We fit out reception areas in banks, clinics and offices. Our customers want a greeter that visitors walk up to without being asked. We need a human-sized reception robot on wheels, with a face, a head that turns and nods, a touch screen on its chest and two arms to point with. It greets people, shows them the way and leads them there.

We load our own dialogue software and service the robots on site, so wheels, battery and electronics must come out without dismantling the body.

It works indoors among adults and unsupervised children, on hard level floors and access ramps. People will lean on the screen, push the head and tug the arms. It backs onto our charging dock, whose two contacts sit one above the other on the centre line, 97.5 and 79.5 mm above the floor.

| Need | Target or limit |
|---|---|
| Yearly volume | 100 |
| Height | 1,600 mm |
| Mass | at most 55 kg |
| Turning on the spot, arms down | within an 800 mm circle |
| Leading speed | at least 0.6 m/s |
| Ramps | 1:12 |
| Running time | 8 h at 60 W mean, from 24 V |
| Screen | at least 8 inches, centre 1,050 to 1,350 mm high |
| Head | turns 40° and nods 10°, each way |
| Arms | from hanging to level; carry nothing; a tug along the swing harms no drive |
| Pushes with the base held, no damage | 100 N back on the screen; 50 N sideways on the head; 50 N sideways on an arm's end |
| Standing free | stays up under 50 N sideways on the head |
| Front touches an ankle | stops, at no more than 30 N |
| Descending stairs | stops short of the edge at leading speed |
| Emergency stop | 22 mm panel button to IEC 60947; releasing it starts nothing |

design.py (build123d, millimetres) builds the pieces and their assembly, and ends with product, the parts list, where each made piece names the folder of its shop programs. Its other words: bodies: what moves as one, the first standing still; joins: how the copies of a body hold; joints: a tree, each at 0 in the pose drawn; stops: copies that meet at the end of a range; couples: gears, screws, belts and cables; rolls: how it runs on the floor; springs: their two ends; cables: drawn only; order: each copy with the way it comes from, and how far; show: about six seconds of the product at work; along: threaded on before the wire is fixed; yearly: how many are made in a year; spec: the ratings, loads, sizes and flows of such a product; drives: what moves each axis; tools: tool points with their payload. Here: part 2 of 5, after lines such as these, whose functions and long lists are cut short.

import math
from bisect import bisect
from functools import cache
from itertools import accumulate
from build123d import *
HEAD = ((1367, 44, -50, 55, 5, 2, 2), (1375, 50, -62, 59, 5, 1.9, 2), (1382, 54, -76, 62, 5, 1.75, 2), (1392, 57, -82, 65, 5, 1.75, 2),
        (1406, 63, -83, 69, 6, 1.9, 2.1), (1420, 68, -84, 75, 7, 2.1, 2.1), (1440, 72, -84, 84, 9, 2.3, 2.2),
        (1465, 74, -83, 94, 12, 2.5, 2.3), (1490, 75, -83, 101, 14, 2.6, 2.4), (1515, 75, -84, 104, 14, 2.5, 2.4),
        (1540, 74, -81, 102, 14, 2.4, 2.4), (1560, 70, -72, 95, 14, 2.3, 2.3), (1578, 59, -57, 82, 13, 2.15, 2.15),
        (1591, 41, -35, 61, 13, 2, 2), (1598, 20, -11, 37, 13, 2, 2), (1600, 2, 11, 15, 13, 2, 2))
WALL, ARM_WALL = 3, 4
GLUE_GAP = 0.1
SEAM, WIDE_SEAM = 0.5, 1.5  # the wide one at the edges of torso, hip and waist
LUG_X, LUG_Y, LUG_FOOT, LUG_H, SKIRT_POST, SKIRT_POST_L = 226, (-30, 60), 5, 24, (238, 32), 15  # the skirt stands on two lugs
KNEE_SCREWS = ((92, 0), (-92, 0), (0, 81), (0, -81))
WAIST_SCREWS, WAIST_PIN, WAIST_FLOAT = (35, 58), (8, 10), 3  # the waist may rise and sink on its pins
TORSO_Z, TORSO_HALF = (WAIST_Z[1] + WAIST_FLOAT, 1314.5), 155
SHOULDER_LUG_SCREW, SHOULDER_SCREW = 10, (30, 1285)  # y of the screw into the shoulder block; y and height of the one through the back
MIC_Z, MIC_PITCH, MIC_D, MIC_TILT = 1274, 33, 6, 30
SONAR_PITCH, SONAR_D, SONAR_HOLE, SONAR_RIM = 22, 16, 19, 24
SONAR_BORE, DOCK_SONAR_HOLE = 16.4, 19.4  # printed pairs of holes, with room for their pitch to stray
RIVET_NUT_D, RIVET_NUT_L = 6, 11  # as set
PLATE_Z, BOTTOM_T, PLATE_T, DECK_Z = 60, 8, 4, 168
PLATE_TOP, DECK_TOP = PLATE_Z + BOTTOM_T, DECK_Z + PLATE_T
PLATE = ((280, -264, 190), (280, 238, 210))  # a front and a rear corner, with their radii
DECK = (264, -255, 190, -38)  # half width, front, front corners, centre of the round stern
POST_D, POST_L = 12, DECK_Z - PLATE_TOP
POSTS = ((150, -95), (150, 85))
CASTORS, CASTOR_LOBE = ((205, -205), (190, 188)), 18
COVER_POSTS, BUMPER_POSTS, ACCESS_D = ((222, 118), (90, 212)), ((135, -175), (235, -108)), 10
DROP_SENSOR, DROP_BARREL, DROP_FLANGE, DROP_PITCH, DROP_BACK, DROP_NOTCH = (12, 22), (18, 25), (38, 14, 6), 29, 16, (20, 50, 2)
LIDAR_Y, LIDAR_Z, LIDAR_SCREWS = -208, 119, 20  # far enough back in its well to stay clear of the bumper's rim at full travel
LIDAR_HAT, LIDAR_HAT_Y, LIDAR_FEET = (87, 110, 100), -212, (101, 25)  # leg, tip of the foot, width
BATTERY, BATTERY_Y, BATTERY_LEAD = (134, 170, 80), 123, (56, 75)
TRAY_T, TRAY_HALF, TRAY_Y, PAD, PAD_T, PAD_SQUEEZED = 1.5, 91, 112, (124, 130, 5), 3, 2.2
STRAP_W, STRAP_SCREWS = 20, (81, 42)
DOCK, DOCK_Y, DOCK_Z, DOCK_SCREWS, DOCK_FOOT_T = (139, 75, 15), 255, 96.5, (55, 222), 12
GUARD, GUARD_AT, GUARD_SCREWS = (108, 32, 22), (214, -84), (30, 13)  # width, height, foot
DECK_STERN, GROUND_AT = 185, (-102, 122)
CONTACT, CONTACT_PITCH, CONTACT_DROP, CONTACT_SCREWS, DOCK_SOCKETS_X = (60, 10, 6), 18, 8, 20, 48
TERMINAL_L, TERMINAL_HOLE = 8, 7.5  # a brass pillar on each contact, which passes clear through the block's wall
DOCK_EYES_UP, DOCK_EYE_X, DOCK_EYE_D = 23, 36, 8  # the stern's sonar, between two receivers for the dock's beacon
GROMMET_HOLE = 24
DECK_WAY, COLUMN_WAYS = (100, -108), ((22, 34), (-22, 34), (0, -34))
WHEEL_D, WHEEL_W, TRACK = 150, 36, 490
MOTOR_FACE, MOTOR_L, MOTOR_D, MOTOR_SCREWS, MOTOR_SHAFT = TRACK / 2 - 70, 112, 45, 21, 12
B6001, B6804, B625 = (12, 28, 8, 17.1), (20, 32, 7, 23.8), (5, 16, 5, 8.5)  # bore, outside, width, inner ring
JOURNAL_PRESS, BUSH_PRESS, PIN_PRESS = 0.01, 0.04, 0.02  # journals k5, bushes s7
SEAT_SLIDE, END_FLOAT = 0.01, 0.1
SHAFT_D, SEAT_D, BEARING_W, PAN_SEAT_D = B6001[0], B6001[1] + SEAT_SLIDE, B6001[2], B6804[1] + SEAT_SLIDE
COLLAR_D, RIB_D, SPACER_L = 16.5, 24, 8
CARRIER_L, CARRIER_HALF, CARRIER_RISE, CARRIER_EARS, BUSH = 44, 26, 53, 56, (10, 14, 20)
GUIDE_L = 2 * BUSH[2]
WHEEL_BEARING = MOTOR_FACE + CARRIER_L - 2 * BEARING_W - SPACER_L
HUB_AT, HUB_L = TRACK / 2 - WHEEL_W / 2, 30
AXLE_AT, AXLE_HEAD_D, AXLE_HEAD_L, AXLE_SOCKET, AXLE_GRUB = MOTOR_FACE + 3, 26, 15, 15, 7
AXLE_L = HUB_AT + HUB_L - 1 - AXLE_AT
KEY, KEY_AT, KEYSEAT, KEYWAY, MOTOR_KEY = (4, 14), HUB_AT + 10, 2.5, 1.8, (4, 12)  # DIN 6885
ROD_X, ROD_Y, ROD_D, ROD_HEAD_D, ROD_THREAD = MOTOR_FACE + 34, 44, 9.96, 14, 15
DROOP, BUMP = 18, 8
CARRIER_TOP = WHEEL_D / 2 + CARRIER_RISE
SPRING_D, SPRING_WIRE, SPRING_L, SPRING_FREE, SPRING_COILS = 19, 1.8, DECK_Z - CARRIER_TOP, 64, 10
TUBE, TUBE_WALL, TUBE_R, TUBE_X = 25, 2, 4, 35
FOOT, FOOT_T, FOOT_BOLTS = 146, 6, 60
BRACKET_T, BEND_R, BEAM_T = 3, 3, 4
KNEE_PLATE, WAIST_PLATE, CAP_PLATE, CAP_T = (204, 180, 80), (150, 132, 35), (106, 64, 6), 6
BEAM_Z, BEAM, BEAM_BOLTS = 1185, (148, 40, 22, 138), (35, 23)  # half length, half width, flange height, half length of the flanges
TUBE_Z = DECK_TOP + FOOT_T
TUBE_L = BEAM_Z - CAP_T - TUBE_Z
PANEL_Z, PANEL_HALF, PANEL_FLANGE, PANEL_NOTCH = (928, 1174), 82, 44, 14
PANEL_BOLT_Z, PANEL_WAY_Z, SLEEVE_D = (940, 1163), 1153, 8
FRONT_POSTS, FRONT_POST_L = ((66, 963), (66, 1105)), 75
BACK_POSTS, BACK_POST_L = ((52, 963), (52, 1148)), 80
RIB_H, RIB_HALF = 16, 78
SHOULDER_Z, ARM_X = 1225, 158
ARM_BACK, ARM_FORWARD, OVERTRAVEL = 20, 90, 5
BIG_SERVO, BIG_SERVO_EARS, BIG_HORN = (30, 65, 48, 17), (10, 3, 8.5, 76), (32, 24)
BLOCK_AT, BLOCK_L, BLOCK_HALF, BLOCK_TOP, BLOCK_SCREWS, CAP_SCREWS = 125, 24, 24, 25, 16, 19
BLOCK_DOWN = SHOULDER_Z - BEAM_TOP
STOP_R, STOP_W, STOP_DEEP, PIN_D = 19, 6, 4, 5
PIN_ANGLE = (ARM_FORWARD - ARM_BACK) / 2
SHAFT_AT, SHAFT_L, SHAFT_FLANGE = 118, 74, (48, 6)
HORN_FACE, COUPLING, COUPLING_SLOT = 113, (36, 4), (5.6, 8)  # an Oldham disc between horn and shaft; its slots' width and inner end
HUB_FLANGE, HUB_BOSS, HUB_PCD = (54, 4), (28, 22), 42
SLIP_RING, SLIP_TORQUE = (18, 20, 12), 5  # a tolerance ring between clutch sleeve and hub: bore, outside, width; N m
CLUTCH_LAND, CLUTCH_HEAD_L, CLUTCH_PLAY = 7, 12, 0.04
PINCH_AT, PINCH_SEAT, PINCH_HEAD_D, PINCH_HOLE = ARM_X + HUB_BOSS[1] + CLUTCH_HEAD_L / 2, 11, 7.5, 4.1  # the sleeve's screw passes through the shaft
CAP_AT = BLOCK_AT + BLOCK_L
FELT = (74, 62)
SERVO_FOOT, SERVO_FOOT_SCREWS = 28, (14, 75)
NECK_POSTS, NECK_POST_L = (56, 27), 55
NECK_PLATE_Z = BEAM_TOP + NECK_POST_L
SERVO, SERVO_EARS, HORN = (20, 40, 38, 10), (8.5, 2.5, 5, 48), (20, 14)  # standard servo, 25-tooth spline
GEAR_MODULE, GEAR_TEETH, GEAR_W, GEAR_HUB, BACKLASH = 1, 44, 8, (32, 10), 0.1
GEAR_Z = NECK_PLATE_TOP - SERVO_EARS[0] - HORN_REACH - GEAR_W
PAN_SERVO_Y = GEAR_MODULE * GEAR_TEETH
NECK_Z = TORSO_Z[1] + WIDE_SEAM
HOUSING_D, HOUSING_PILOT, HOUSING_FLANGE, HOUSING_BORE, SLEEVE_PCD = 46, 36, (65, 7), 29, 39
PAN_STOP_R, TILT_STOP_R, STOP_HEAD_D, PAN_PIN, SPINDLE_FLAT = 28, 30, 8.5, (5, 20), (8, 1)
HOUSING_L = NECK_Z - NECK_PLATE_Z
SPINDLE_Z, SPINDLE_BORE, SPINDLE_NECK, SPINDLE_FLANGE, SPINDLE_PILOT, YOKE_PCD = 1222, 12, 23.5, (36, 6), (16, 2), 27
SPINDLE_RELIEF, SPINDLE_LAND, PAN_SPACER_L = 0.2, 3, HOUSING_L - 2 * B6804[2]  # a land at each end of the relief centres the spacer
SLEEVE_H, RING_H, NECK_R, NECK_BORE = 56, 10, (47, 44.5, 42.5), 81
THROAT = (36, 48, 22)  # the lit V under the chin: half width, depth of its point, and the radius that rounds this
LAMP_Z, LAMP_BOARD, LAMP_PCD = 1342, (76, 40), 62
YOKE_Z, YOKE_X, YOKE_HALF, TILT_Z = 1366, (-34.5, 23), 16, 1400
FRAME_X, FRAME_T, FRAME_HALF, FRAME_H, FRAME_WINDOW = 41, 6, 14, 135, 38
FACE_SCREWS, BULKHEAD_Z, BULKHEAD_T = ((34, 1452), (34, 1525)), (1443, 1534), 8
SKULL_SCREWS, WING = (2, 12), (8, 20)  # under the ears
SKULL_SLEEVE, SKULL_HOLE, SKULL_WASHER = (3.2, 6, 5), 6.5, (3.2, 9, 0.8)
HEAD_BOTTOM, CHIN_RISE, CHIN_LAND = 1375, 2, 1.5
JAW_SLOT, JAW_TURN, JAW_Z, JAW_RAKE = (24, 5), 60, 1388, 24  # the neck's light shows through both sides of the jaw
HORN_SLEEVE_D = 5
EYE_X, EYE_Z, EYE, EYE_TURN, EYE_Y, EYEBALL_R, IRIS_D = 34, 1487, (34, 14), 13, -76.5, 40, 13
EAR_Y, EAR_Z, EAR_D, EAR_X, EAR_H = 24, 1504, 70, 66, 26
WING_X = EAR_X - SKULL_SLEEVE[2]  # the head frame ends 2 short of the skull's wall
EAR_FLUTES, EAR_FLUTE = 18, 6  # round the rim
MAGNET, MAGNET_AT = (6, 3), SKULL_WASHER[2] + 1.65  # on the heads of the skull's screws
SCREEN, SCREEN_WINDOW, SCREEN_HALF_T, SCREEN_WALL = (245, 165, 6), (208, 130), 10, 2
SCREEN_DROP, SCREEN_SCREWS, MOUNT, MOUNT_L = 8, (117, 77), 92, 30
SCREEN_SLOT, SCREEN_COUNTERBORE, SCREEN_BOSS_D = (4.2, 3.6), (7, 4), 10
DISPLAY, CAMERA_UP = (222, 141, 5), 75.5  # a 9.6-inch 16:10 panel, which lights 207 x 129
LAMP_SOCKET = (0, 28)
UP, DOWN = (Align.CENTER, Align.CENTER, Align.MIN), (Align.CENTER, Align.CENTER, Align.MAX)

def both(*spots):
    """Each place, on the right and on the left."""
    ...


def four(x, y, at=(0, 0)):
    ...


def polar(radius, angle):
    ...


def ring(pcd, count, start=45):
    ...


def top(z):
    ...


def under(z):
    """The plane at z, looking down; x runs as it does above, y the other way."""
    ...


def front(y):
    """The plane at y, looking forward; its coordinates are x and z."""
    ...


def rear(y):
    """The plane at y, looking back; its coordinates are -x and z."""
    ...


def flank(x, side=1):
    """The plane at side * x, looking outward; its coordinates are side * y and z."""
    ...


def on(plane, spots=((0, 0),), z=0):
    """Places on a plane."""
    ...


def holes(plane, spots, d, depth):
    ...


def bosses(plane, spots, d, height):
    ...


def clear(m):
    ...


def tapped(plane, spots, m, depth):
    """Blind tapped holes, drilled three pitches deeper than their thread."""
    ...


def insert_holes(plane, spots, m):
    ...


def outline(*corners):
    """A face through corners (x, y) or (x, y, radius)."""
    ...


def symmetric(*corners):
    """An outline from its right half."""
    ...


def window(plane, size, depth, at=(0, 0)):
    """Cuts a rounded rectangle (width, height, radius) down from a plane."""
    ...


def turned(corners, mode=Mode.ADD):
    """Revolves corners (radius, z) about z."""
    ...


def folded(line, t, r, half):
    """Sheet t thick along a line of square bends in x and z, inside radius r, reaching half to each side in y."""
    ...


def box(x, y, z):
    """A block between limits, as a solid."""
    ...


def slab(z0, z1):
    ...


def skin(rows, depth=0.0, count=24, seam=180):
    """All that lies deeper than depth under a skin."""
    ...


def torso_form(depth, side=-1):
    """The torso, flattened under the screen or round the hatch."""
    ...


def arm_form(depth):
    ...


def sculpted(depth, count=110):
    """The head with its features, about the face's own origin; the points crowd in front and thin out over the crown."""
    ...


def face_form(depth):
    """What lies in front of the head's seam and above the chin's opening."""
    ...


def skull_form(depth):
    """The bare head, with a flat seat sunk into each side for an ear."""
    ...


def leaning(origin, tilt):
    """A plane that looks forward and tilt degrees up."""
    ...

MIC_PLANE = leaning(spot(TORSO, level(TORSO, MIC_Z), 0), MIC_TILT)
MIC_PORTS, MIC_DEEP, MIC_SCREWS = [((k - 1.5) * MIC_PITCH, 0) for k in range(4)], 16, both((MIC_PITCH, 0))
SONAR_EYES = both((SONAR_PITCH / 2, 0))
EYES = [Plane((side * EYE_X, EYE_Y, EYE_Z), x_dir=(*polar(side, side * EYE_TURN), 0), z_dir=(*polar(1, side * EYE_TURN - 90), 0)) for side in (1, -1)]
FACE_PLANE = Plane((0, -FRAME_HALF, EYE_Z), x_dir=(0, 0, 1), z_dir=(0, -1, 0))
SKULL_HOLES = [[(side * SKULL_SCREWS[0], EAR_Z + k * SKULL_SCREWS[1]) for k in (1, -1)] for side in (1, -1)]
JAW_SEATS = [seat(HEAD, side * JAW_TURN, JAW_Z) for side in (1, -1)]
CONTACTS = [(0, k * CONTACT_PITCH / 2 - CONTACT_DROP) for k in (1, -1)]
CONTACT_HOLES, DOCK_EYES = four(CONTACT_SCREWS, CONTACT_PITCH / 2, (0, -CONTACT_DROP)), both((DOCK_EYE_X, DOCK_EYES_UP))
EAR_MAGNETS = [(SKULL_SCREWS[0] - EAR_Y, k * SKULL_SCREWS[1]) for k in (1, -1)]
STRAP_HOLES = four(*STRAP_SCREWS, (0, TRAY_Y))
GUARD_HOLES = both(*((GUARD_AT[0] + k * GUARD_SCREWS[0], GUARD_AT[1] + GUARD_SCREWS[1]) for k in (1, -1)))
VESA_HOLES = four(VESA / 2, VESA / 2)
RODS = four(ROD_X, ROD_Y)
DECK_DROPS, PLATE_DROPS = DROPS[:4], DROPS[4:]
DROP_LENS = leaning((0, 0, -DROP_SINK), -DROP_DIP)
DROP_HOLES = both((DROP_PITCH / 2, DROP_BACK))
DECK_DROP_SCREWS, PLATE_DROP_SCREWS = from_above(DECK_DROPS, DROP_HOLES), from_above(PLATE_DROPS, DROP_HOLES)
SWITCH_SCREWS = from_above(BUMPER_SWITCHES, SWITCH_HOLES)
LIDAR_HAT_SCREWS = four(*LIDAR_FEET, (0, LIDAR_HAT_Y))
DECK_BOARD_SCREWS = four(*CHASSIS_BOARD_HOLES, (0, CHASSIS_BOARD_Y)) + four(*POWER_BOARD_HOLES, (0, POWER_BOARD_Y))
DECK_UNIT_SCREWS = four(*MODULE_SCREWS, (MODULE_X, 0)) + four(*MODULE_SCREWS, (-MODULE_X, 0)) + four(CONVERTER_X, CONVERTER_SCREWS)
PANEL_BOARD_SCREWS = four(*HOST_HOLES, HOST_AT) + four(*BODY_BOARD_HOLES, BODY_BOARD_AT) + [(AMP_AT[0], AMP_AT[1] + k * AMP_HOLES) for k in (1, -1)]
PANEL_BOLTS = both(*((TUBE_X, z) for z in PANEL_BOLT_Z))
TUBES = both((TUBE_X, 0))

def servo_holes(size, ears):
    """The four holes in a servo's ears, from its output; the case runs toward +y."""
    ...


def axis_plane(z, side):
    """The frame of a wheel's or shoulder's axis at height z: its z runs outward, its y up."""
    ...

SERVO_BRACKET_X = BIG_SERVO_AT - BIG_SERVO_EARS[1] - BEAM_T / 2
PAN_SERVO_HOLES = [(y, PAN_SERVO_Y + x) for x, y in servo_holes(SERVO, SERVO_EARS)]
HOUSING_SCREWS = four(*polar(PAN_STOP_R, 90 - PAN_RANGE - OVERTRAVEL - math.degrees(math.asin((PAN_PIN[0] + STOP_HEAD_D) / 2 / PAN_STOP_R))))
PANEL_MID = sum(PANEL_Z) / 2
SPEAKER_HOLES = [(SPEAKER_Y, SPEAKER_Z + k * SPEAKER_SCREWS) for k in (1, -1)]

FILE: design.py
def make_rib(z):
    """Glued across the inside of the torso's front, in a jig that stands on the screen's four holes and holds the shoulder lugs too; two posts screw into it."""
    face = TUBE / 2 - FRONT_POST_L
    with BuildPart() as rib:
        add(torso_form(WALL + GLUE_GAP) & box((-RIB_HALF, RIB_HALF), (-120, face), (z - RIB_H / 2, z + RIB_H / 2)))
        window(top(z + RIB_H / 2), (2 * FRONT_POSTS[0][0] - 16, 36, 12), RIB_H, (0, face))
        insert_holes(rear(face), both((FRONT_POSTS[0][0], z)), 4)
    return rib.part


def make_belly_rib():
    return make_rib(FRONT_POSTS[0][1])


def make_chest_rib():
    return make_rib(FRONT_POSTS[1][1])


def make_microphone_holder():
    """Glued behind the four ports, with a duct to each microphone."""
    with BuildPart() as holder:
        add((MIC_PLANE.to_local_coords(torso_form(WALL + GLUE_GAP)) & box((-57, 57), (-6, 6), (-MIC_DEEP, 5))).solid())
        holes(top(0), MIC_PORTS, MIC_D, MIC_DEEP)
        insert_holes(under(-MIC_DEEP), MIC_SCREWS, 3)
    return holder.part


def make_sonar_bezel():
    with BuildPart() as bezel:
        for x, _ in SONAR_EYES:
            with Locations((x, 0, 0)):
                Cylinder(SONAR_RIM / 2, 1.5, align=UP)
                Cylinder(SONAR_HOLE / 2 - GLUE_GAP, 8, align=DOWN)
            with Locations((x, 0, 1.5)):
                Cone(SONAR_RIM / 2, SONAR_RIM / 2 - 1.5, 1.5, align=UP)
        holes(top(3), SONAR_EYES, SONAR_BORE, 11)
    return bezel.part


def make_dock_block():
    """Carries the dock contacts, the stern's sensors, the power switch and the charge socket, and its feet keep the battery in; z looks astern."""
    width, height, deep = DOCK
    floor = PLATE_TOP - DOCK_Z
    with BuildPart() as block:
        with BuildSketch():
            RectangleRounded(width, height, 2)
        extrude(amount=-deep)
        window(top(-WALL), (width - 2 * WALL, height - 2 * WALL, 2), deep)
        for x, _ in both(DOCK_SCREWS):
            add(box((x - 9, x + 9), (floor, floor + DOCK_FOOT_T), (BATTERY_Y + BATTERY[1] / 2 + 1 - DOCK_Y, -WALL)))
        holes(rear(floor + DOCK_FOOT_T), both((DOCK_SCREWS[0], DOCK_SCREWS[1] - DOCK_Y)), clear(4), DOCK_FOOT_T)
        holes(top(0), CONTACT_HOLES, clear(3), WALL)
        holes(top(0), CONTACTS, TERMINAL_HOLE, WALL)
        holes(top(0), both((SONAR_PITCH / 2, DOCK_EYES_UP)), DOCK_SONAR_HOLE, WALL)
        holes(top(0), DOCK_EYES, DOCK_EYE_D + 2 * GLUE_GAP, WALL)
        holes(top(0), [(-DOCK_SOCKETS_X, 4)], 8.2, WALL)
        with Locations((DOCK_SOCKETS_X, 4, 0)):
            Box(19.2, 12.9, WALL, align=DOWN, mode=Mode.SUBTRACT)
    return block.part


# ================================================================== screen

def screen_half(z):
    with BuildSketch(top(z)) as sketch:
        RectangleRounded(*SCREEN)
    extrude(sketch.sketch, amount=-SCREEN_HALF_T)


SCREEN_ROOM = (SCREEN[0] - 2 * SCREEN_WALL, SCREEN[1] - 2 * SCREEN_WALL, SCREEN[2] - SCREEN_WALL)


def make_screen_bezel():
    with BuildPart() as bezel:
        screen_half(0)
        chamfer(bezel.faces().sort_by(Axis.Z)[-1].edges(), 1)
        window(top(-SCREEN_WALL), SCREEN_ROOM, SCREEN_HALF_T)
        window(top(0), (*SCREEN_WINDOW, 1), SCREEN_WALL)
        holes(top(0), [(0, CAMERA_UP)], 4.4, SCREEN_WALL)
        bosses(top(-SCREEN_HALF_T), four(*SCREEN_SCREWS), 8, SCREEN_HALF_T - SCREEN_WALL)
        insert_holes(under(-SCREEN_HALF_T), four(*SCREEN_SCREWS), 3)
    return bezel.part


def make_screen_back():
    outer = -2 * SCREEN_HALF_T
    vesa = [(x, y + SCREEN_DROP) for x, y in VESA_HOLES]
    with BuildPart() as back:
        screen_half(-SCREEN_HALF_T)
        chamfer(back.faces().sort_by(Axis.Z)[0].edges(), 1)
        window(top(-SCREEN_HALF_T), SCREEN_ROOM, SCREEN_HALF_T - SCREEN_WALL)
        bosses(top(outer + 1), four(*SCREEN_SCREWS), SCREEN_BOSS_D, SCREEN_HALF_T - 1)
        bosses(top(outer), vesa, 11, SCREEN_HALF_T)
        with BuildSketch(top(-SCREEN_HALF_T)):
            for x, y in four(*SCREEN_SCREWS):
                with Locations((x, y)):
                    SlotOverall(*SCREEN_SLOT, rotation=math.degrees(math.atan2(y, x)))
        extrude(amount=-SCREEN_HALF_T, mode=Mode.SUBTRACT)
        holes(under(outer), four(*SCREEN_SCREWS), *SCREEN_COUNTERBORE)
        insert_holes(under(outer), [(x, -y) for x, y in vesa], 4)
        holes(top(-SCREEN_HALF_T), [(0, SCREEN_DROP)], 56, SCREEN_HALF_T)
    return back.part


def make_screen_mount():
    """Stands the screen off the chest, and hides its cables."""
    with BuildPart() as mount:
        with BuildSketch():
            RectangleRounded(MOUNT, MOUNT, 8)
        extrude(amount=MOUNT_L)
        window(top(MOUNT_L), (MOUNT - 2 * WALL, MOUNT - 2 * WALL, 5), MOUNT_L)
        bosses(top(0), VESA_HOLES, 13, MOUNT_L)
        holes(top(MOUNT_L), VESA_HOLES, clear(4), MOUNT_L)
    return mount.part


# ================================================================== arms

ARM_NUTS, KEY_WAY_D = ring(HUB_PCD, 4), 8


def arm_way(side):
    """The plane behind an arm, and the way through it to the pinch screw."""
    return flank(52, -side), [(side * (ARM_X - PINCH_AT), 0)]


def make_arm(side):
    """Both arms come from one mould."""
    with BuildPart() as arm:
        add(arm_form(0))
        holes(front(-1), [(0, 0)], HUB_BOSS[0] + 0.4, 12)
        holes(front(-1), ARM_NUTS, RIVET_NUT_D, 8)
        holes(*arm_way(side), KEY_WAY_D, 22)
        add(arm_form(ARM_WALL), mode=Mode.SUBTRACT)
    return arm.part


def make_left_arm():
    """On the robot's own left, at +x."""
    return make_arm(1)


def make_right_arm():
    return make_arm(-1)


def make_shoulder_cap():
    """Closes the torso's shoulder and keeps the outer bearing in."""
    thick, land = TORSO_HALF - CAP_AT, 1
    local = axis_plane(SHOULDER_Z, 1).offset(CAP_AT)
    with BuildPart() as cap:
        add((local.to_local_coords(torso_form(WALL + WIDE_SEAM)) & box((-90, 0), (-90, 90), (land, thick))).solid())
        extrude(cap.faces().sort_by(Axis.Z)[0], land)
        mirror(about=Plane.YZ)
        holes(top(thick), [(0, 0)], HUB_FLANGE[0] + 4, 2)
        holes(top(thick), [(0, 0)], RIB_D, thick)
        with Locations(on(top(thick - 2), both((CAP_SCREWS, 0)))):
            CounterSinkHole(clear(3) / 2, 3.4, counter_sink_angle=90)
    return cap.part


def make_felt_ring():
    with BuildPart() as felt:
        Cylinder(FELT[0] / 2, ARM_X - TORSO_HALF, align=UP)
        Hole(FELT[1] / 2)
    return felt.part


# ================================================================== neck and head

def neck_tube():
    """Adds the neck's whole wall, and its floor, whose hole passes the upper pan bearing."""
    (foot, waist, rim), high, bore, hole = NECK_R, SLEEVE_H + RING_H, NECK_BORE / 2, B6804[1] / 2 + 0.5
    with BuildSketch(Plane.XZ) as sketch:
        with BuildLine():
            RadiusArc((foot, 0), (waist, 12), 36)
            Polyline((waist, 12), (rim, high), (bore, high), (bore, WALL), (hole, WALL), (hole, 0), (foot, 0))
        make_face()
    revolve(sketch.sketch, axis=Axis.Z)


def lit_zone(rim):
    """All above the sleeve's rim, and the V that runs down from it in front."""
    half, deep, tip = THROAT
    throat = Solid.extrude(Plane.XZ * outline((-half, rim), (0, rim - deep, tip), (half, rim)), (0, -2 * NECK_R[0], 0))
    return throat + slab(rim, rim + 2 * RING_H)


def make_neck_sleeve():
    with BuildPart() as sleeve:
        neck_tube()
        add(lit_zone(SLEEVE_H - GLUE_GAP), mode=Mode.SUBTRACT)
        bosses(top(0), ring(LAMP_PCD, 3, 30), 8, LAMP_Z - NECK_Z)
        insert_holes(top(LAMP_Z - NECK_Z), ring(LAMP_PCD, 3, 30), 3)
        holes(top(WALL), ring(SLEEVE_PCD, 3, 90), clear(3), WALL)
        holes(top(WALL), [(0, LAMP_SOCKET[1] + 2)], 10, WALL)
    return sleeve.part


def make_light_ring():
    """The translucent top of the neck and its throat, which seats it in the sleeve."""
    with BuildPart() as light:
        neck_tube()
        add(lit_zone(SLEEVE_H), mode=Mode.INTERSECT)
    return light.part


def almond(grow):
    with BuildSketch() as sketch:
        with BuildLine():
            for side in (1, -1):
                ThreePointArc((-EYE[0] / 2, 0), (0, side * EYE[1] / 2), (EYE[0] / 2, 0))
        make_face()
        fillet(sketch.vertices().filter_by(lambda v: abs(v.Y) < 0.1), 1.2)
        offset(amount=grow)
    return sketch.sketch.wire()


def eye_plug(play=0.0):
    """The eye's outline, run straight back into the face with a degree of draft."""
    lean = -math.tan(math.radians(EYE_TURN))
    return Solid.make_loft([Pos(z * lean, 0, z) * almond(grow + play) for z, grow in ((-12, 0.02), (8, 0.4))], ruled=True)


def eye_openings():
    return [FACE_PLANE.to_local_coords(plane * eye_plug(GLUE_GAP)) for plane in EYES]


def make_face_shell():
    """Its x runs up the seam, its z forward."""
    with BuildPart() as face:
        add(face_form(0))
        add(sculpted(WALL), mode=Mode.SUBTRACT)
        chin = leaning((0, -FRAME_HALF, HEAD_BOTTOM + CHIN_LAND), 90 + CHIN_RISE)
        opening = section(sculpted(WALL), Plane(FACE_PLANE.location.inverse() * chin.location), mode=Mode.PRIVATE)
        extrude(opening, amount=2 * CHIN_LAND, dir=(-1, 0, 0), mode=Mode.SUBTRACT)
        add(eye_openings(), mode=Mode.SUBTRACT)
        for side, plane in zip((1, -1), JAW_SEATS):
            with BuildSketch(Plane(FACE_PLANE.location.inverse() * plane.location)):
                SlotOverall(*JAW_SLOT, rotation=side * JAW_RAKE)
            extrude(amount=8, both=True, mode=Mode.SUBTRACT)
    return face.part


def make_face_bulkhead():
    """Glued across the back of the face; the head frame is screwed to it."""
    with BuildPart() as bulkhead:
        add(skin(HEAD, WALL + GLUE_GAP, 36) & box((-100, 100), (-FRAME_HALF - BULKHEAD_T, -FRAME_HALF), BULKHEAD_Z))
        window(rear(-FRAME_HALF), (120, 56, 14), BULKHEAD_T, (0, sum(BULKHEAD_Z) / 2))
        holes(rear(-FRAME_HALF), both(*FACE_SCREWS), 4, BULKHEAD_T)
    return bulkhead.part


def make_skull():
    """Hangs on four sleeves, between washers on its moulded ear seats; nothing touches its inside."""
    with BuildPart() as skull:
        add(skull_form(0) & box((-100, 100), (SEAM / 2 - FRAME_HALF, 130), (HEAD_BOTTOM, 1620)))
        add(skull_form(WALL), mode=Mode.SUBTRACT)
        for side, spots in zip((1, -1), SKULL_HOLES):
            holes(flank(EAR_X, side), spots, SKULL_HOLE, WALL)
    return skull.part


def make_ear():
    """A stepped dome in the skull's recess; its magnets hold it over the skull's screws."""
    r = EAR_D / 2
    with BuildPart() as ear:
        turned([(0, 0), (r, 0), (r, 12, 2), (r - 4, 16), (r - 7, 16), (r - 8, 19, 1), (r - 13, 22),
                (r - 16, 22), (r - 18, 24, 1), (r - 25, EAR_H, 8), (0, EAR_H)])
        with Locations((0, 0, 4)):
            with PolarLocations(r, EAR_FLUTES):
                Cylinder(EAR_FLUTE / 2, EAR_H, align=UP, mode=Mode.SUBTRACT)
        with Locations(on(under(0), EAR_MAGNETS)):
            CounterSinkHole(MAGNET[0] / 2 + GLUE_GAP, MAGNET[0] / 2 + MAGNET_AT, MAGNET_AT + MAGNET[1] + GLUE_GAP, 90)
    return ear.part


def make_eye():
    with BuildPart() as eye:
        add(eye_plug() & slab(-8, 1))
        with Locations((0, 0, -EYEBALL_R)):
            Sphere(EYEBALL_R, rotation=(90, 0, 0), mode=Mode.INTERSECT)
        holes(top(0), [(0, 0)], IRIS_D + 2 * GLUE_GAP, 2.5)
    return eye.part


IDLER_SEAT_D = B625[1] + 0.1  # bored after printing, with room for two-part epoxy, which ABS bears


def make_head_frame():
    """A fork about the tilt axis, with a wall above it for the face and two wings for the skull.

    The horn's screws clamp four steel sleeves, not the plastic; these carry the torque into the cheek, at 4 MPa."""
    outer = FRAME_X + FRAME_T
    with BuildPart() as frame:
        with BuildSketch(flank(-outer)):
            add(outline((-FRAME_HALF, -13, 6), (FRAME_HALF, -13, 10), (FRAME_HALF, FRAME_WINDOW + 6), (5 - FRAME_HALF, FRAME_H), (-FRAME_HALF, FRAME_H)))
        extrude(amount=2 * outer)
        add(box((-FRAME_X, FRAME_X), (-20, 20), (-20, FRAME_WINDOW)), mode=Mode.SUBTRACT)
        add(box((-FRAME_X - 2, FRAME_X + 2), (4 - FRAME_HALF, 20), (FRAME_WINDOW + 4, FRAME_H)), mode=Mode.SUBTRACT)
        window(front(-FRAME_HALF), (48, 64, 10), 5, (0, 88))
        for side, spots in zip((1, -1), SKULL_HOLES):
            add(box(sorted((side * (outer - 1), side * WING_X)), (-FRAME_HALF, WING[0]), (EAR_Z - TILT_Z - WING[1], EAR_Z - TILT_Z + WING[1])))
            insert_holes(flank(WING_X, side), [(y, z - TILT_Z) for y, z in spots], 3)
        holes(front(-FRAME_HALF), [(x, z - TILT_Z) for x, z in both(*FACE_SCREWS)], clear(3), 5)
        holes(flank(outer), ring(HORN[1], 4), HORN_SLEEVE_D - BUSH_PRESS, FRAME_T)
        holes(flank(outer, -1), [(0, 0)], IDLER_SEAT_D, B625[2])
        holes(flank(outer, -1), [(0, 0)], B625[1] - 3, FRAME_T)
    return frame.part


# ================================================================== chassis

def deck_outline(half, ahead, corner, middle):
    """Square in front, with large corners, and round at the stern."""
    with BuildSketch() as sketch:
        with BuildLine():
            FilletPolyline((half, middle), (half, ahead), (-half, ahead), (-half, middle), radius=corner)
            ThreePointArc((-half, middle), (0, middle + half), (half, middle))
        make_face()
    return sketch.sketch


def drop_notches(planes, z, t):
    """Cuts the rim of a plate, whose underside lies at the height z, for its drop holders."""
    for plane in planes:
        window(plane.offset(-z), DROP_NOTCH, t, (0, DROP_BARREL[1] + 3 - DROP_NOTCH[1] / 2))

def make_bottom_plate():
    """Its two bays are open to the sides: a wheel comes off that way, or a whole drive with its rods and springs."""
    motor, wheel, flat = MOTOR_FACE - MOTOR_L - 5, HUB_AT - 4, CARRIER_HALF + 5
    reach, edge, face = WHEEL_D / 2 + 4, PLATE[0][0] + 10, top(BOTTOM_T)
    with BuildPart() as plate:
        with BuildSketch() as sketch:
            add(symmetric(*PLATE))
            with Locations(both(CASTORS[1])):
                Circle(CASTOR_LOBE)
            with PolarLocations(0, 2):
                add(outline((motor, -flat, 12), (wheel, -flat, 2), (wheel, -reach, 4), (edge, -reach), (edge, reach),
                            (wheel, reach, 4), (wheel, flat, 2), (motor, flat, 12)), mode=Mode.SUBTRACT)
            fillet(sketch.vertices().filter_by(lambda v: abs(v.X) > TRACK / 2 and abs(abs(v.Y) - reach) < 0.1), 4)
        extrude(amount=BOTTOM_T)
        drop_notches(PLATE_DROPS, PLATE_Z, BOTTOM_T)
        holes(face, both(*CASTORS), clear(10), BOTTOM_T)
        holes(face, both(*POSTS), clear(6), BOTTOM_T)
        holes(face, RODS, clear(5), BOTTOM_T)
        holes(face, PLATE_M3, 3, BOTTOM_T)
        holes(face, PLATE_M4, 4, BOTTOM_T)
    return plate.part


def make_drop_holder():
    """Dips through a notch in a plate's rim, and aims a drop sensor at the floor beyond the cover."""
    with BuildPart() as holder:
        with BuildSketch():
            with Locations((0, DROP_BACK)):
                RectangleRounded(*DROP_FLANGE[:2], 3)
        extrude(amount=DROP_FLANGE[2])
        bosses(DROP_LENS.offset(-DROP_BARREL[1]), [(0, 0)], *DROP_BARREL)
        holes(DROP_LENS, [(0, 0)], DROP_SENSOR[0] + 2 * GLUE_GAP, DROP_SENSOR[1])
        holes(DROP_LENS, [(0, 0)], 8, DROP_BARREL[1] + 5)
        holes(top(DROP_FLANGE[2]), DROP_HOLES, clear(3), DROP_FLANGE[2])
    return holder.part


PLATE_M3, PLATE_M4 = PLATE_DROP_SCREWS + SWITCH_SCREWS, both(*COVER_POSTS, *BUMPER_POSTS, DOCK_SCREWS) + LIDAR_HAT_SCREWS + STRAP_HOLES + [GROUND_AT]
DECK_M3, DECK_M4 = DECK_BOARD_SCREWS + DECK_UNIT_SCREWS + DECK_DROP_SCREWS, [GROUND_AT, *GUARD_HOLES, *both(SKIRT_POST)]


def make_deck():
    """Cut short at the stern, for the leads of battery and dock block; a key reaches the screws of straps, base cover and lidar bracket through it."""
    face = top(PLATE_T)
    with BuildPart() as deck:
        extrude(deck_outline(*DECK), amount=PLATE_T, dir=(0, 0, 1))
        split(bisect_by=front(DECK_STERN))
        drop_notches(DECK_DROPS, DECK_Z, PLATE_T)
        holes(face, STRAP_HOLES, 12, PLATE_T)
        holes(face, both(*BUMPER_POSTS) + LIDAR_HAT_SCREWS, ACCESS_D, PLATE_T)
        holes(face, DECK_M4, 4, PLATE_T)
        holes(face, both(*POSTS), clear(6), PLATE_T)
        holes(face, RODS, clear(5), PLATE_T)
        holes(face, four(FOOT_BOLTS, FOOT_BOLTS), clear(8), PLATE_T)
        holes(face, [(0, 0), *both(DECK_WAY)], GROMMET_HOLE, PLATE_T)
        holes(face, DECK_M3, 3, PLATE_T)
    return deck.part


GUARD_LINE = [(0, -GUARD[1]), (0, -TRAY_T / 2), (GUARD[2], -TRAY_T / 2)]


def make_wheel_guard():
    """Hangs under the deck, between the lidar's slot and a tyre."""
    with BuildPart() as guard:
        folded(GUARD_LINE, TRAY_T, TRAY_T, GUARD[0] / 2)
        holes(top(0), [(GUARD_SCREWS[1], k * GUARD_SCREWS[0]) for k in (1, -1)], clear(4), TRAY_T)
    return guard.part


def make_deck_post():
    r = POST_D / 2
    with BuildPart() as post:
        turned([(0, 0), (r - 0.5, 0), (r, 0.5), (r, POST_L - 0.5), (r - 0.5, POST_L), (0, POST_L)])
        for end in (top(POST_L), under(0)):
            tapped(end, [(0, 0)], 6, 15)
    return post.part


LIDAR_LINE = [(side * x, z) for side in (-1, 1) for x, z in
              ((LIDAR_HAT[1], BRACKET_T / 2), (LIDAR_HAT[0], BRACKET_T / 2), (LIDAR_HAT[0], LIDAR_Z - PLATE_TOP - BRACKET_T / 2))[::-side]]


def make_lidar_bracket():
    """Its front edge is the end stop for the middle of the bumper."""
    with BuildPart() as bracket:
        folded(LIDAR_LINE, BRACKET_T, BEND_R, LIDAR_HAT[2] / 2)
        holes(top(BRACKET_T), four(*LIDAR_FEET), clear(4), BRACKET_T)
        holes(top(LIDAR_Z - PLATE_TOP), four(LIDAR_SCREWS, LIDAR_SCREWS, (0, LIDAR_Y - LIDAR_HAT_Y)), clear(3), BRACKET_T)
    return bracket.part


def u_line(half, t, rise):
    """The middle line of a channel whose underside lies at z = 0."""
    return [(-half, rise), (-half, t / 2), (half, t / 2), (half, rise)]


TRAY_STOP = BATTERY_Y - BATTERY[1] / 2 - 0.5 - TRAY_T / 2 - TRAY_Y
TRAY_LINE = [(TRAY_STOP, 22), (TRAY_STOP, TRAY_T / 2), (PAD[1] / 2 + 3, TRAY_T / 2)]
STRAP_LINE = [(side * x, z) for side in (-1, 1) for x, z in
              ((TRAY_HALF, TRAY_T / 2), (BATTERY[0] / 2 + 0.5 + TRAY_T / 2, TRAY_T / 2),
               (BATTERY[0] / 2 + 0.5 + TRAY_T / 2, 2 * PAD_SQUEEZED + BATTERY[2] + TRAY_T / 2))[::-side]]


def make_battery_tray():
    """Open to the stern: with the straps slackened, the battery slides out that way."""
    with BuildPart() as tray:
        folded(TRAY_LINE, TRAY_T, TRAY_T, TRAY_HALF)
        holes(top(TRAY_T), four(*STRAP_SCREWS[::-1]), clear(4), TRAY_T)
    return tray.part


def make_battery_strap():
    with BuildPart() as strap:
        folded(STRAP_LINE, TRAY_T, TRAY_T, STRAP_W / 2)
        holes(top(TRAY_T), both((STRAP_SCREWS[0], 0)), clear(4), TRAY_T)
    return strap.part


def make_battery_pad():
    with BuildPart() as pad:
        with BuildSketch():
            RectangleRounded(*PAD)
        extrude(amount=PAD_T)
    return pad.part


CONTACT_THREADS = [(0, 0), *both((CONTACT_SCREWS, 0))]


def make_dock_contact():
    """Two screws hold it to the block, and carry no current; its terminal is screwed into the middle, brass on brass."""
    with BuildPart() as contact:
        with BuildSketch():
            SlotOverall(*CONTACT[:2])
        extrude(amount=CONTACT[2])
        holes(top(CONTACT[2]), CONTACT_THREADS, 3, CONTACT[2])
    return contact.part


# ================================================================== wheel drive

def seat_bore(plane, d, depth):
    """A bearing's seat with its lead-in."""
    holes(plane, [(0, 0)], d, depth)
    with Locations(plane):
        Cone(d / 2, d / 2 + 0.5, 0.5, align=DOWN, mode=Mode.SUBTRACT)


CARRIER_OUTLINE = ((CARRIER_HALF, -CARRIER_HALF, 2), (CARRIER_HALF, CARRIER_RISE - GUIDE_L, 9), (CARRIER_EARS, CARRIER_RISE - GUIDE_L, 2),
                   (CARRIER_EARS, CARRIER_RISE, 2))
CARRIER_BUSHES = both((ROD_Y, ROD_X - MOTOR_FACE))
CARRIER_CHAMBER = WHEEL_BEARING + BEARING_W - MOTOR_FACE
CARRIER_KEY_WAY = AXLE_AT + AXLE_GRUB - MOTOR_FACE


def make_wheel_carrier():
    """Holds the axle's two bearings and the gearmotor, and slides on the guide rods."""
    with BuildPart() as carrier:
        extrude(symmetric(*CARRIER_OUTLINE), amount=CARRIER_L, dir=(0, 0, 1))
        holes(top(CARRIER_L), [(0, 0)], RIB_D, CARRIER_L)
        seat_bore(top(CARRIER_L), SEAT_D, BEARING_W + END_FLOAT)
        seat_bore(under(0), SEAT_D, CARRIER_CHAMBER)
        tapped(under(0), four(MOTOR_SCREWS, MOTOR_SCREWS), 4, 10)
        holes(rear(CARRIER_RISE), CARRIER_BUSHES, BUSH[1], GUIDE_L)
        holes(rear(CARRIER_RISE), [(0, CARRIER_KEY_WAY)], 6, CARRIER_RISE)
    return carrier.part


JOURNAL_R = (SHAFT_D + JOURNAL_PRESS) / 2
AXLE_SEATS_END = WHEEL_BEARING + 2 * BEARING_W + SPACER_L - AXLE_AT
AXLE_PROFILE = ((AXLE_HEAD_D / 2 - 0.5, 0), (AXLE_HEAD_D / 2, 0.5), (AXLE_HEAD_D / 2, AXLE_HEAD_L), (COLLAR_D / 2, AXLE_HEAD_L),
                (COLLAR_D / 2, WHEEL_BEARING - AXLE_AT), (JOURNAL_R, WHEEL_BEARING - AXLE_AT), (JOURNAL_R, AXLE_SEATS_END),
                (SHAFT_D / 2, AXLE_SEATS_END + 1), (SHAFT_D / 2, AXLE_L - 0.6), (SHAFT_D / 2 - 0.6, AXLE_L))


AXLE_KEYWAY = (9, 1.6, AXLE_SOCKET - 1.5)  # from the axis, corner, length; milled from the end, so its round corners lie above the key


def axle_keyway():
    with BuildSketch() as sketch:
        with Locations((0, AXLE_KEYWAY[0] / 2)):
            RectangleRounded(KEY[0], *AXLE_KEYWAY[:2])
    return sketch.sketch


def make_axle():
    """Keyed to the gearmotor's shaft and to the wheel; a grub screw takes the play out of the motor's key."""
    with BuildPart() as axle:
        turned([(0, 0), *AXLE_PROFILE, (0, AXLE_L)])
        holes(under(0), [(0, 0)], MOTOR_SHAFT, AXLE_SOCKET)
        extrude(axle_keyway(), amount=AXLE_KEYWAY[2], mode=Mode.SUBTRACT)
        tapped(top(AXLE_L), [(0, 0)], 5, 12)
        holes(rear(AXLE_HEAD_D / 2), [(0, AXLE_GRUB)], 5, AXLE_HEAD_D / 2)
        with BuildSketch(rear(SHAFT_D / 2)):
            with Locations((0, KEY_AT - AXLE_AT)):
                SlotOverall(KEY[1], KEY[0], rotation=90)
        extrude(amount=-KEYSEAT, mode=Mode.SUBTRACT)
    return axle.part


def make_bearing_spacer():
    with BuildPart() as spacer:
        Cylinder(COLLAR_D / 2, SPACER_L, align=UP)
        Hole(SHAFT_D / 2 + 0.1)
    return spacer.part


ROD_STOP = CARRIER_TOP + BUMP - PLATE_TOP
ROD_PROFILE = ((ROD_D / 2 - 0.6, 0), (ROD_D / 2, 0.6), (ROD_D / 2, ROD_STOP), (ROD_HEAD_D / 2, ROD_STOP), (ROD_HEAD_D / 2, POST_L - 1),
               (ROD_HEAD_D / 2 - 1, POST_L))


def make_guide_rod():
    """Its shoulder is the carrier's upper stop, and its thick end guides the spring."""
    with BuildPart() as rod:
        turned([(0, 0), *ROD_PROFILE, (0, POST_L)])
        for end in (top(POST_L), under(0)):
            tapped(end, [(0, 0)], 5, ROD_THREAD)
    return rod.part


def make_wheel_spring():
    with BuildPart() as spring:
        Cylinder(SPRING_D / 2, SPRING_L, align=UP)
        Hole(SPRING_D / 2 - SPRING_WIRE)
    return spring.part


# ================================================================== column

TUBE_HOLES = [(0, z - TUBE_Z) for z in PANEL_BOLT_Z]


def make_column_tube():
    """The panel's bolts clamp its rear wall only, through sleeves that pass the front one."""
    with BuildPart() as tube:
        with BuildSketch():
            RectangleRounded(TUBE, TUBE, TUBE_R)
            RectangleRounded(TUBE - 2 * TUBE_WALL, TUBE - 2 * TUBE_WALL, TUBE_R - TUBE_WALL, mode=Mode.SUBTRACT)
        extrude(amount=TUBE_L)
        holes(front(-TUBE / 2), TUBE_HOLES, clear(5), TUBE)
        holes(front(-TUBE / 2), TUBE_HOLES, SLEEVE_D + 0.5, TUBE_WALL)
    return tube.part


def make_column_foot():
    with BuildPart() as foot:
        with BuildSketch():
            RectangleRounded(FOOT, FOOT, 10)
        extrude(amount=FOOT_T)
        holes(top(FOOT_T), four(FOOT_BOLTS, FOOT_BOLTS), clear(8), FOOT_T)
        holes(top(FOOT_T), [(0, 0)], GROMMET_HOLE + 8, FOOT_T)
    return foot.part


def make_shell_plate(size, screws, d):
    """Slips over both tubes and is welded to them, in a jig that sets its height."""
    with BuildPart() as plate:
        with BuildSketch():
            RectangleRounded(*size)
            with Locations(TUBES):
                RectangleRounded(TUBE + 0.3, TUBE + 0.3, TUBE_R, mode=Mode.SUBTRACT)
        extrude(amount=PLATE_T)
        holes(top(PLATE_T), COLUMN_WAYS, GROMMET_HOLE, PLATE_T)
        holes(top(PLATE_T), screws, d, PLATE_T)
    return plate.part


def make_knee_plate():
    return make_shell_plate(KNEE_PLATE, KNEE_SCREWS, clear(4))


def make_waist_plate():
    return make_shell_plate(WAIST_PLATE, four(*WAIST_SCREWS), 4)


def make_column_cap():
    with BuildPart() as cap:
        with BuildSketch():
            RectangleRounded(*CAP_PLATE)
        extrude(amount=CAP_T)
        holes(top(CAP_T), four(*BEAM_BOLTS), 6, CAP_T)
    return cap.part


PANEL_LINE = u_line(PANEL_HALF - BRACKET_T / 2, BRACKET_T, PANEL_FLANGE)


def on_panel(spots):
    """Places (x, height) on the board panel, which looks back."""
    return [(-x, z - PANEL_MID) for x, z in spots]


def make_board_panel():
    face = top(BRACKET_T)
    with BuildPart() as panel:
        folded(PANEL_LINE, BRACKET_T, BEND_R, PANEL_Z[1] - PANEL_MID)
        with Locations(both((PANEL_HALF - BRACKET_T - BEND_R + 10, PANEL_Z[1] - PANEL_MID))):  # room for the beam
            Box(20, 2 * PANEL_NOTCH, 100, mode=Mode.SUBTRACT)
        holes(face, on_panel(PANEL_BOLTS), clear(5), BRACKET_T)
        holes(face, on_panel(both(*FRONT_POSTS)), clear(4), BRACKET_T)
        holes(face, on_panel(both(*BACK_POSTS)), 4, BRACKET_T)
        holes(face, on_panel(PANEL_BOARD_SCREWS), 3, BRACKET_T)
        holes(face, on_panel([(0, PANEL_WAY_Z)]), GROMMET_HOLE, BRACKET_T)
        for side in (1, -1):
            holes(flank(PANEL_HALF, side), [(side * (z - PANEL_MID), y - TUBE / 2) for y, z in SPEAKER_HOLES], 3, BRACKET_T)
    return panel.part


# ================================================================== shoulder

BEAM_LINE = [(x, BEAM_T - z) for x, z in u_line(BEAM[1] - BEAM_T / 2, BEAM_T, BEAM[2])]


def make_shoulder_beam():
    """A channel, open side down, that lies along its y."""
    length, half, _, flanges = BEAM
    face, flat = top(BEAM_T), half - 2 * BEAM_T
    with BuildPart() as beam:
        folded(BEAM_LINE, BEAM_T, BEAM_T, length)
        with Locations(four(flat + 10, flanges + 20)):
            Box(20, 40, 60, mode=Mode.SUBTRACT)
        holes(face, four(*BEAM_BOLTS[::-1]), clear(6), BEAM_T)
        holes(face, four(*NECK_POSTS[::-1]), 4, BEAM_T)
        holes(face, four(*SERVO_FOOT_SCREWS), clear(4), BEAM_T)
        holes(face, four(BLOCK_SCREWS, BLOCK_AT + BLOCK_L / 2), clear(5), BEAM_T)
    return beam.part


SERVO_BRACKET_LINE = [(-SERVO_FOOT, BEAM_T / 2), (0, BEAM_T / 2), (0, BLOCK_DOWN + 60)]
SERVO_BRACKET_FOOT = [(SERVO_FOOT_SCREWS[1] - SERVO_BRACKET_X, k * SERVO_FOOT_SCREWS[0]) for k in (1, -1)]
SERVO_BRACKET_HOLES = [(x, BLOCK_DOWN + y) for x, y in servo_holes(BIG_SERVO, BIG_SERVO_EARS)]


def make_servo_bracket():
    wide, long, _, end = BIG_SERVO
    with BuildPart() as bracket:
        folded(SERVO_BRACKET_LINE, BEAM_T, BEAM_T, 22)
        window(flank(BEAM_T / 2), (wide + 1, long + 1, 1), BEAM_T, (0, BLOCK_DOWN + long / 2 - end))
        holes(flank(BEAM_T / 2), SERVO_BRACKET_HOLES, 4, BEAM_T)
        holes(top(BEAM_T), SERVO_BRACKET_FOOT, 4, BEAM_T)
    return bracket.part


BLOCK_OUTLINE = ((BLOCK_HALF, -BLOCK_DOWN, 1), (BLOCK_HALF, BLOCK_TOP, 8))
STOP_SWEEP = (ARM_FORWARD + ARM_BACK) / 2 + OVERTRAVEL


def make_shoulder_block():
    """Carries the arm on two bearings; the slot in its inner face stops the shaft's pin. On either side, the rear hole in its top takes the torso's lug."""
    with BuildPart() as block:
        extrude(symmetric(*BLOCK_OUTLINE), amount=BLOCK_L, dir=(0, 0, 1))
        holes(top(BLOCK_L), [(0, 0)], RIB_D, BLOCK_L)
        seat_bore(top(BLOCK_L), SEAT_D, BEARING_W + END_FLOAT)
        seat_bore(under(0), SEAT_D, BEARING_W)
        with BuildSketch():
            SlotArc(Edge.make_circle(STOP_R, start_angle=90 - STOP_SWEEP, end_angle=90 + STOP_SWEEP), STOP_W)
        extrude(amount=STOP_DEEP, mode=Mode.SUBTRACT)
        tapped(top(BLOCK_L), both((CAP_SCREWS, 0)), 3, 8)
        tapped(front(-BLOCK_DOWN), both((BLOCK_SCREWS, BLOCK_L / 2)), 5, 12)
        tapped(rear(BLOCK_TOP), both((SHOULDER_LUG_SCREW, BLOCK_L / 2)), 4, 10)
    return block.part


SHAFT_PROFILE = ((SHAFT_FLANGE[0] / 2 - 0.5, 0), (SHAFT_FLANGE[0] / 2, 0.5), (SHAFT_FLANGE[0] / 2, SHAFT_FLANGE[1]), (COLLAR_D / 2, SHAFT_FLANGE[1]),
                 (COLLAR_D / 2, BLOCK_AT - SHAFT_AT), (JOURNAL_R, BLOCK_AT - SHAFT_AT), (JOURNAL_R, CAP_AT - SHAFT_AT),
                 (SHAFT_D / 2 - 0.015, CAP_AT - SHAFT_AT + 1), (SHAFT_D / 2 - 0.015, SHAFT_L - 0.8), (SHAFT_D / 2 - 0.815, SHAFT_L))
SHAFT_PINS = [polar(STOP_R, side * (90 + PIN_ANGLE)) for side in (1, -1)]
SHAFT_DOGS, HORN_DOGS = ring(BIG_HORN[1], 2, 45), ring(BIG_HORN[1], 2, 135)
CENTRE_D = 3


def make_shoulder_shaft():
    """One pin hole serves the left arm, the other the right."""
    with BuildPart() as shaft:
        turned([(0, 0), *SHAFT_PROFILE, (CENTRE_D / 2, SHAFT_L), (0, SHAFT_L - CENTRE_D / 2)])
        holes(top(SHAFT_FLANGE[1]), SHAFT_DOGS, 3, SHAFT_FLANGE[1])
        holes(flank(SHAFT_D / 2), [(0, PINCH_AT - SHAFT_AT)], 4, SHAFT_D)
        holes(top(SHAFT_FLANGE[1]), SHAFT_PINS, PIN_D - PIN_PRESS, SHAFT_FLANGE[1])
    return shaft.part


def coupling_outline():
    wide, inner = COUPLING_SLOT
    with BuildSketch() as sketch:
        Circle(COUPLING[0] / 2)
        with PolarLocations(inner + COUPLING[0] / 4, 4, 45):
            SlotOverall(COUPLING[0] / 2, wide, mode=Mode.SUBTRACT)
    return sketch.sketch


def make_coupling_disc():
    """Two screw heads on the horn and two on the shaft slide in its slots: the servo may stand 1 mm off the shaft's axis, and feels only torque."""
    with BuildPart() as disc:
        extrude(coupling_outline(), amount=COUPLING[1])
    return disc.part


HUB_FACE, HUB_TOTAL = ARM_X - CAP_AT, ARM_X - CAP_AT + HUB_BOSS[1]
HUB_BACK, SLIP_RING_END, CLUTCH_L = HUB_FACE - HUB_FLANGE[1], HUB_TOTAL - CLUTCH_LAND, HUB_TOTAL + CLUTCH_HEAD_L
SLIP_RING_AT = SLIP_RING_END - SLIP_RING[2]
HUB_PROFILE = ((HUB_FLANGE[0] / 2, HUB_BACK), (HUB_FLANGE[0] / 2, HUB_FACE), (HUB_BOSS[0] / 2, HUB_FACE), (HUB_BOSS[0] / 2, HUB_TOTAL - 0.5),
               (HUB_BOSS[0] / 2 - 0.5, HUB_TOTAL))
HUB_BORE = ((SLIP_RING[1] / 2 + 0.5, HUB_TOTAL), (SLIP_RING[1] / 2, HUB_TOTAL - 1.5), (SLIP_RING[1] / 2, SLIP_RING_AT - 0.5),
            (SLIP_RING[0] / 2, SLIP_RING_AT - 0.5), (SLIP_RING[0] / 2, HUB_BACK))
CLUTCH_R = [(d - CLUTCH_PLAY) / 2 for d in SLIP_RING[:2]]
CLUTCH_PROFILE = ((COLLAR_D / 2, 0), (COLLAR_D / 2, 2), (CLUTCH_R[0], 4), (CLUTCH_R[0], SLIP_RING_END), (CLUTCH_R[1], SLIP_RING_END), (CLUTCH_R[1], HUB_TOTAL),
                  (HUB_BOSS[0] / 2, HUB_TOTAL), (HUB_BOSS[0] / 2, CLUTCH_L - 1), (HUB_BOSS[0] / 2 - 1, CLUTCH_L))
PINCH = [(0, PINCH_AT - CAP_AT)]


def make_clutch_sleeve():
    """Its screw is threaded through the shaft, and draws the play out of the bore; its head keeps the hub on."""
    with BuildPart() as sleeve:
        turned([(SHAFT_D / 2 + 0.5, 0), *CLUTCH_PROFILE, (SHAFT_D / 2, CLUTCH_L), (SHAFT_D / 2, 0.5)])
        holes(flank(HUB_BOSS[0] / 2), PINCH, PINCH_HEAD_D, HUB_BOSS[0] / 2 - PINCH_SEAT)
        holes(flank(HUB_BOSS[0] / 2), PINCH, PINCH_HOLE, HUB_BOSS[0])
    return sleeve.part


def make_arm_hub():
    """Runs on the sleeve's two lands, and is driven through the greased tolerance ring alone.

    12 N on the arm's end makes it slip, short of what the servo's gears bear; staff turn the arm back to its place by hand."""
    with BuildPart() as hub:
        turned([*HUB_PROFILE, *HUB_BORE])
        with Locations(on(under(HUB_BACK), ARM_NUTS)):
            CounterSinkHole(clear(4) / 2, 4.5, HUB_FLANGE[1], 90)
    return hub.part


# ================================================================== neck

def make_neck_plate():
    x, y = NECK_POSTS
    wide, long, _, end = SERVO
    face, stern = top(BRACKET_T), PAN_SERVO_Y + wide / 2 + 6
    with BuildPart() as plate:
        extrude(symmetric((x + 7, -y - 8, 6), (x + 7, 7 - y, 3), (x - 6, 7 - y, 3), (x - 6, y - 7, 3), (x + 7, y - 7, 3), (x + 7, y + 8, 6),
                          (x - 12, y + 8, 3), (x - 12, stern, 6)), amount=BRACKET_T, dir=(0, 0, 1))
        window(face, (long + 1, wide + 1, 1), BRACKET_T, (long / 2 - end, PAN_SERVO_Y))
        holes(face, [(0, 0)], HOUSING_PILOT + 0.2, BRACKET_T)
        holes(face, four(x, y), clear(4), BRACKET_T)
        holes(face, HOUSING_SCREWS, clear(5), BRACKET_T)
        holes(face, PAN_SERVO_HOLES, 3, BRACKET_T)
    return plate.part


HOUSING_PROFILE = ((HOUSING_PILOT / 2 - 0.4, 0), (HOUSING_PILOT / 2, 0.4), (HOUSING_PILOT / 2, BRACKET_T), (HOUSING_FLANGE[0] / 2, BRACKET_T),
                   (HOUSING_FLANGE[0] / 2, BRACKET_T + HOUSING_FLANGE[1]), (HOUSING_D / 2, BRACKET_T + HOUSING_FLANGE[1]),
                   (HOUSING_D / 2, HOUSING_L - 0.5), (HOUSING_D / 2 - 0.5, HOUSING_L))


def make_pan_housing():
    with BuildPart() as housing:
        turned([(HOUSING_BORE / 2, 0), *HOUSING_PROFILE, (HOUSING_BORE / 2, HOUSING_L)])
        seat_bore(top(HOUSING_L), PAN_SEAT_D, B6804[2])
        seat_bore(under(0), PAN_SEAT_D, B6804[2] + END_FLOAT)
        holes(top(BRACKET_T + HOUSING_FLANGE[1]), HOUSING_SCREWS, 5, HOUSING_FLANGE[1])
        tapped(top(HOUSING_L), ring(SLEEVE_PCD, 3, 90), 3, 8)
    return housing.part


SPINDLE_L, SPINDLE_R = YOKE_Z + SPINDLE_PILOT[1] - SPINDLE_Z, B6804[0] / 2
PAN_SPACER_Z, PAN_BEARING_Z = NECK_PLATE_Z + B6804[2], NECK_Z - B6804[2]
PAN_SLIDE_R, PAN_TIGHT_R, PAN_RELIEF_R = SPINDLE_R - SEAT_SLIDE / 2, SPINDLE_R + JOURNAL_PRESS / 2, SPINDLE_R - SPINDLE_RELIEF
SPINDLE_PROFILE = tuple((r, z - SPINDLE_Z) for r, z in (
    (SPINDLE_R - 0.815, SPINDLE_Z), (SPINDLE_R - 0.015, SPINDLE_Z + 0.8), (SPINDLE_R - 0.015, NECK_PLATE_Z - 1),
    (PAN_SLIDE_R, NECK_PLATE_Z), (PAN_SLIDE_R, PAN_SPACER_Z + SPINDLE_LAND), (PAN_RELIEF_R, PAN_SPACER_Z + SPINDLE_LAND + 1),
    (PAN_RELIEF_R, PAN_BEARING_Z - SPINDLE_LAND - 1), (PAN_SLIDE_R, PAN_BEARING_Z - SPINDLE_LAND), (PAN_SLIDE_R, PAN_BEARING_Z - 1),
    (PAN_TIGHT_R, PAN_BEARING_Z), (PAN_TIGHT_R, NECK_Z), (SPINDLE_NECK / 2, NECK_Z),
    (SPINDLE_NECK / 2, YOKE_Z - SPINDLE_FLANGE[1]), (SPINDLE_FLANGE[0] / 2, YOKE_Z - SPINDLE_FLANGE[1]),
    (SPINDLE_FLANGE[0] / 2, YOKE_Z), (SPINDLE_PILOT[0] / 2, YOKE_Z), (SPINDLE_PILOT[0] / 2, SPINDLE_Z + SPINDLE_L - 0.4),
    (SPINDLE_PILOT[0] / 2 - 0.4, SPINDLE_Z + SPINDLE_L)))
GEAR_GRUB_Z, PAN_PIN_Z = GEAR_Z + GEAR_W + GEAR_HUB[1] / 2, NECK_PLATE_Z - 5


def make_pan_spindle():
    """Hollow, for the head's cable. Only the upper bearing is tight on it (k5), and is pressed on by its inner ring; the lower one slides on (g5)."""
    with BuildPart() as spindle:
        turned([(SPINDLE_BORE / 2, 0), *SPINDLE_PROFILE, (SPINDLE_BORE / 2, SPINDLE_L)])
        holes(top(YOKE_Z - SPINDLE_Z), ring(YOKE_PCD, 4), 3, SPINDLE_FLANGE[1])
        with Locations((0, -SPINDLE_R, GEAR_GRUB_Z - SPINDLE_Z)):
            Box(2 * SPINDLE_R, 2 * SPINDLE_FLAT[1], SPINDLE_FLAT[0], mode=Mode.SUBTRACT)
    return spindle.part


def make_pan_spacer():
    """Stands between the two inner rings."""
    with BuildPart() as spacer:
        Cylinder(SPINDLE_NECK / 2, PAN_SPACER_L, align=UP)
        Hole(SPINDLE_R + 0.1)
    return spacer.part


GEAR_TIP_D = GEAR_MODULE * (GEAR_TEETH + 2)


def gear_outline():
    """Involute teeth of 20 degrees."""
    pitch = GEAR_MODULE * GEAR_TEETH / 2
    base, root, tip = pitch * math.cos(math.radians(20)), pitch - 1.25 * GEAR_MODULE, GEAR_TIP_D / 2

    def half_angle(r):
        involute = lambda at: math.tan(math.acos(base / at)) - math.acos(base / at)
        return math.degrees((math.pi * GEAR_MODULE - 2 * BACKLASH) / (4 * pitch) + involute(pitch) - involute(r))

    with BuildSketch() as sketch:
        with BuildLine():
            for k in range(GEAR_TEETH):
                middle, step = 360 * k / GEAR_TEETH, 360 / GEAR_TEETH
                for side in (1, -1):
                    ThreePointArc(*(polar(r, middle + side * half_angle(r)) for r in (root, pitch, tip)))
                RadiusArc(polar(tip, middle - half_angle(tip)), polar(tip, middle + half_angle(tip)), -tip)
                RadiusArc(polar(root, middle + half_angle(root)), polar(root, middle + step - half_angle(root)), -root)
        make_face()
    return sketch.sketch


GEAR_L = NECK_PLATE_Z - GEAR_Z


def make_spindle_gear():
    """Its nose bears on the lower bearing's inner ring."""
    with BuildPart() as gear:
        extrude(gear_outline(), amount=GEAR_W, dir=(0, 0, 1))
        bosses(top(GEAR_W), [(0, 0)], *GEAR_HUB)
        bosses(top(0), [(0, 0)], SPINDLE_NECK, GEAR_L)
        seat_bore(top(GEAR_L), B6804[0], GEAR_L)
        holes(front(-GEAR_HUB[0] / 2), [(0, GEAR_GRUB_Z - GEAR_Z)], 4, GEAR_HUB[0] / 2)
        holes(rear(GEAR_HUB[0] / 2), [(0, PAN_PIN_Z - GEAR_Z)], PAN_PIN[0] - PIN_PRESS, GEAR_HUB[0] / 2)
    return gear.part
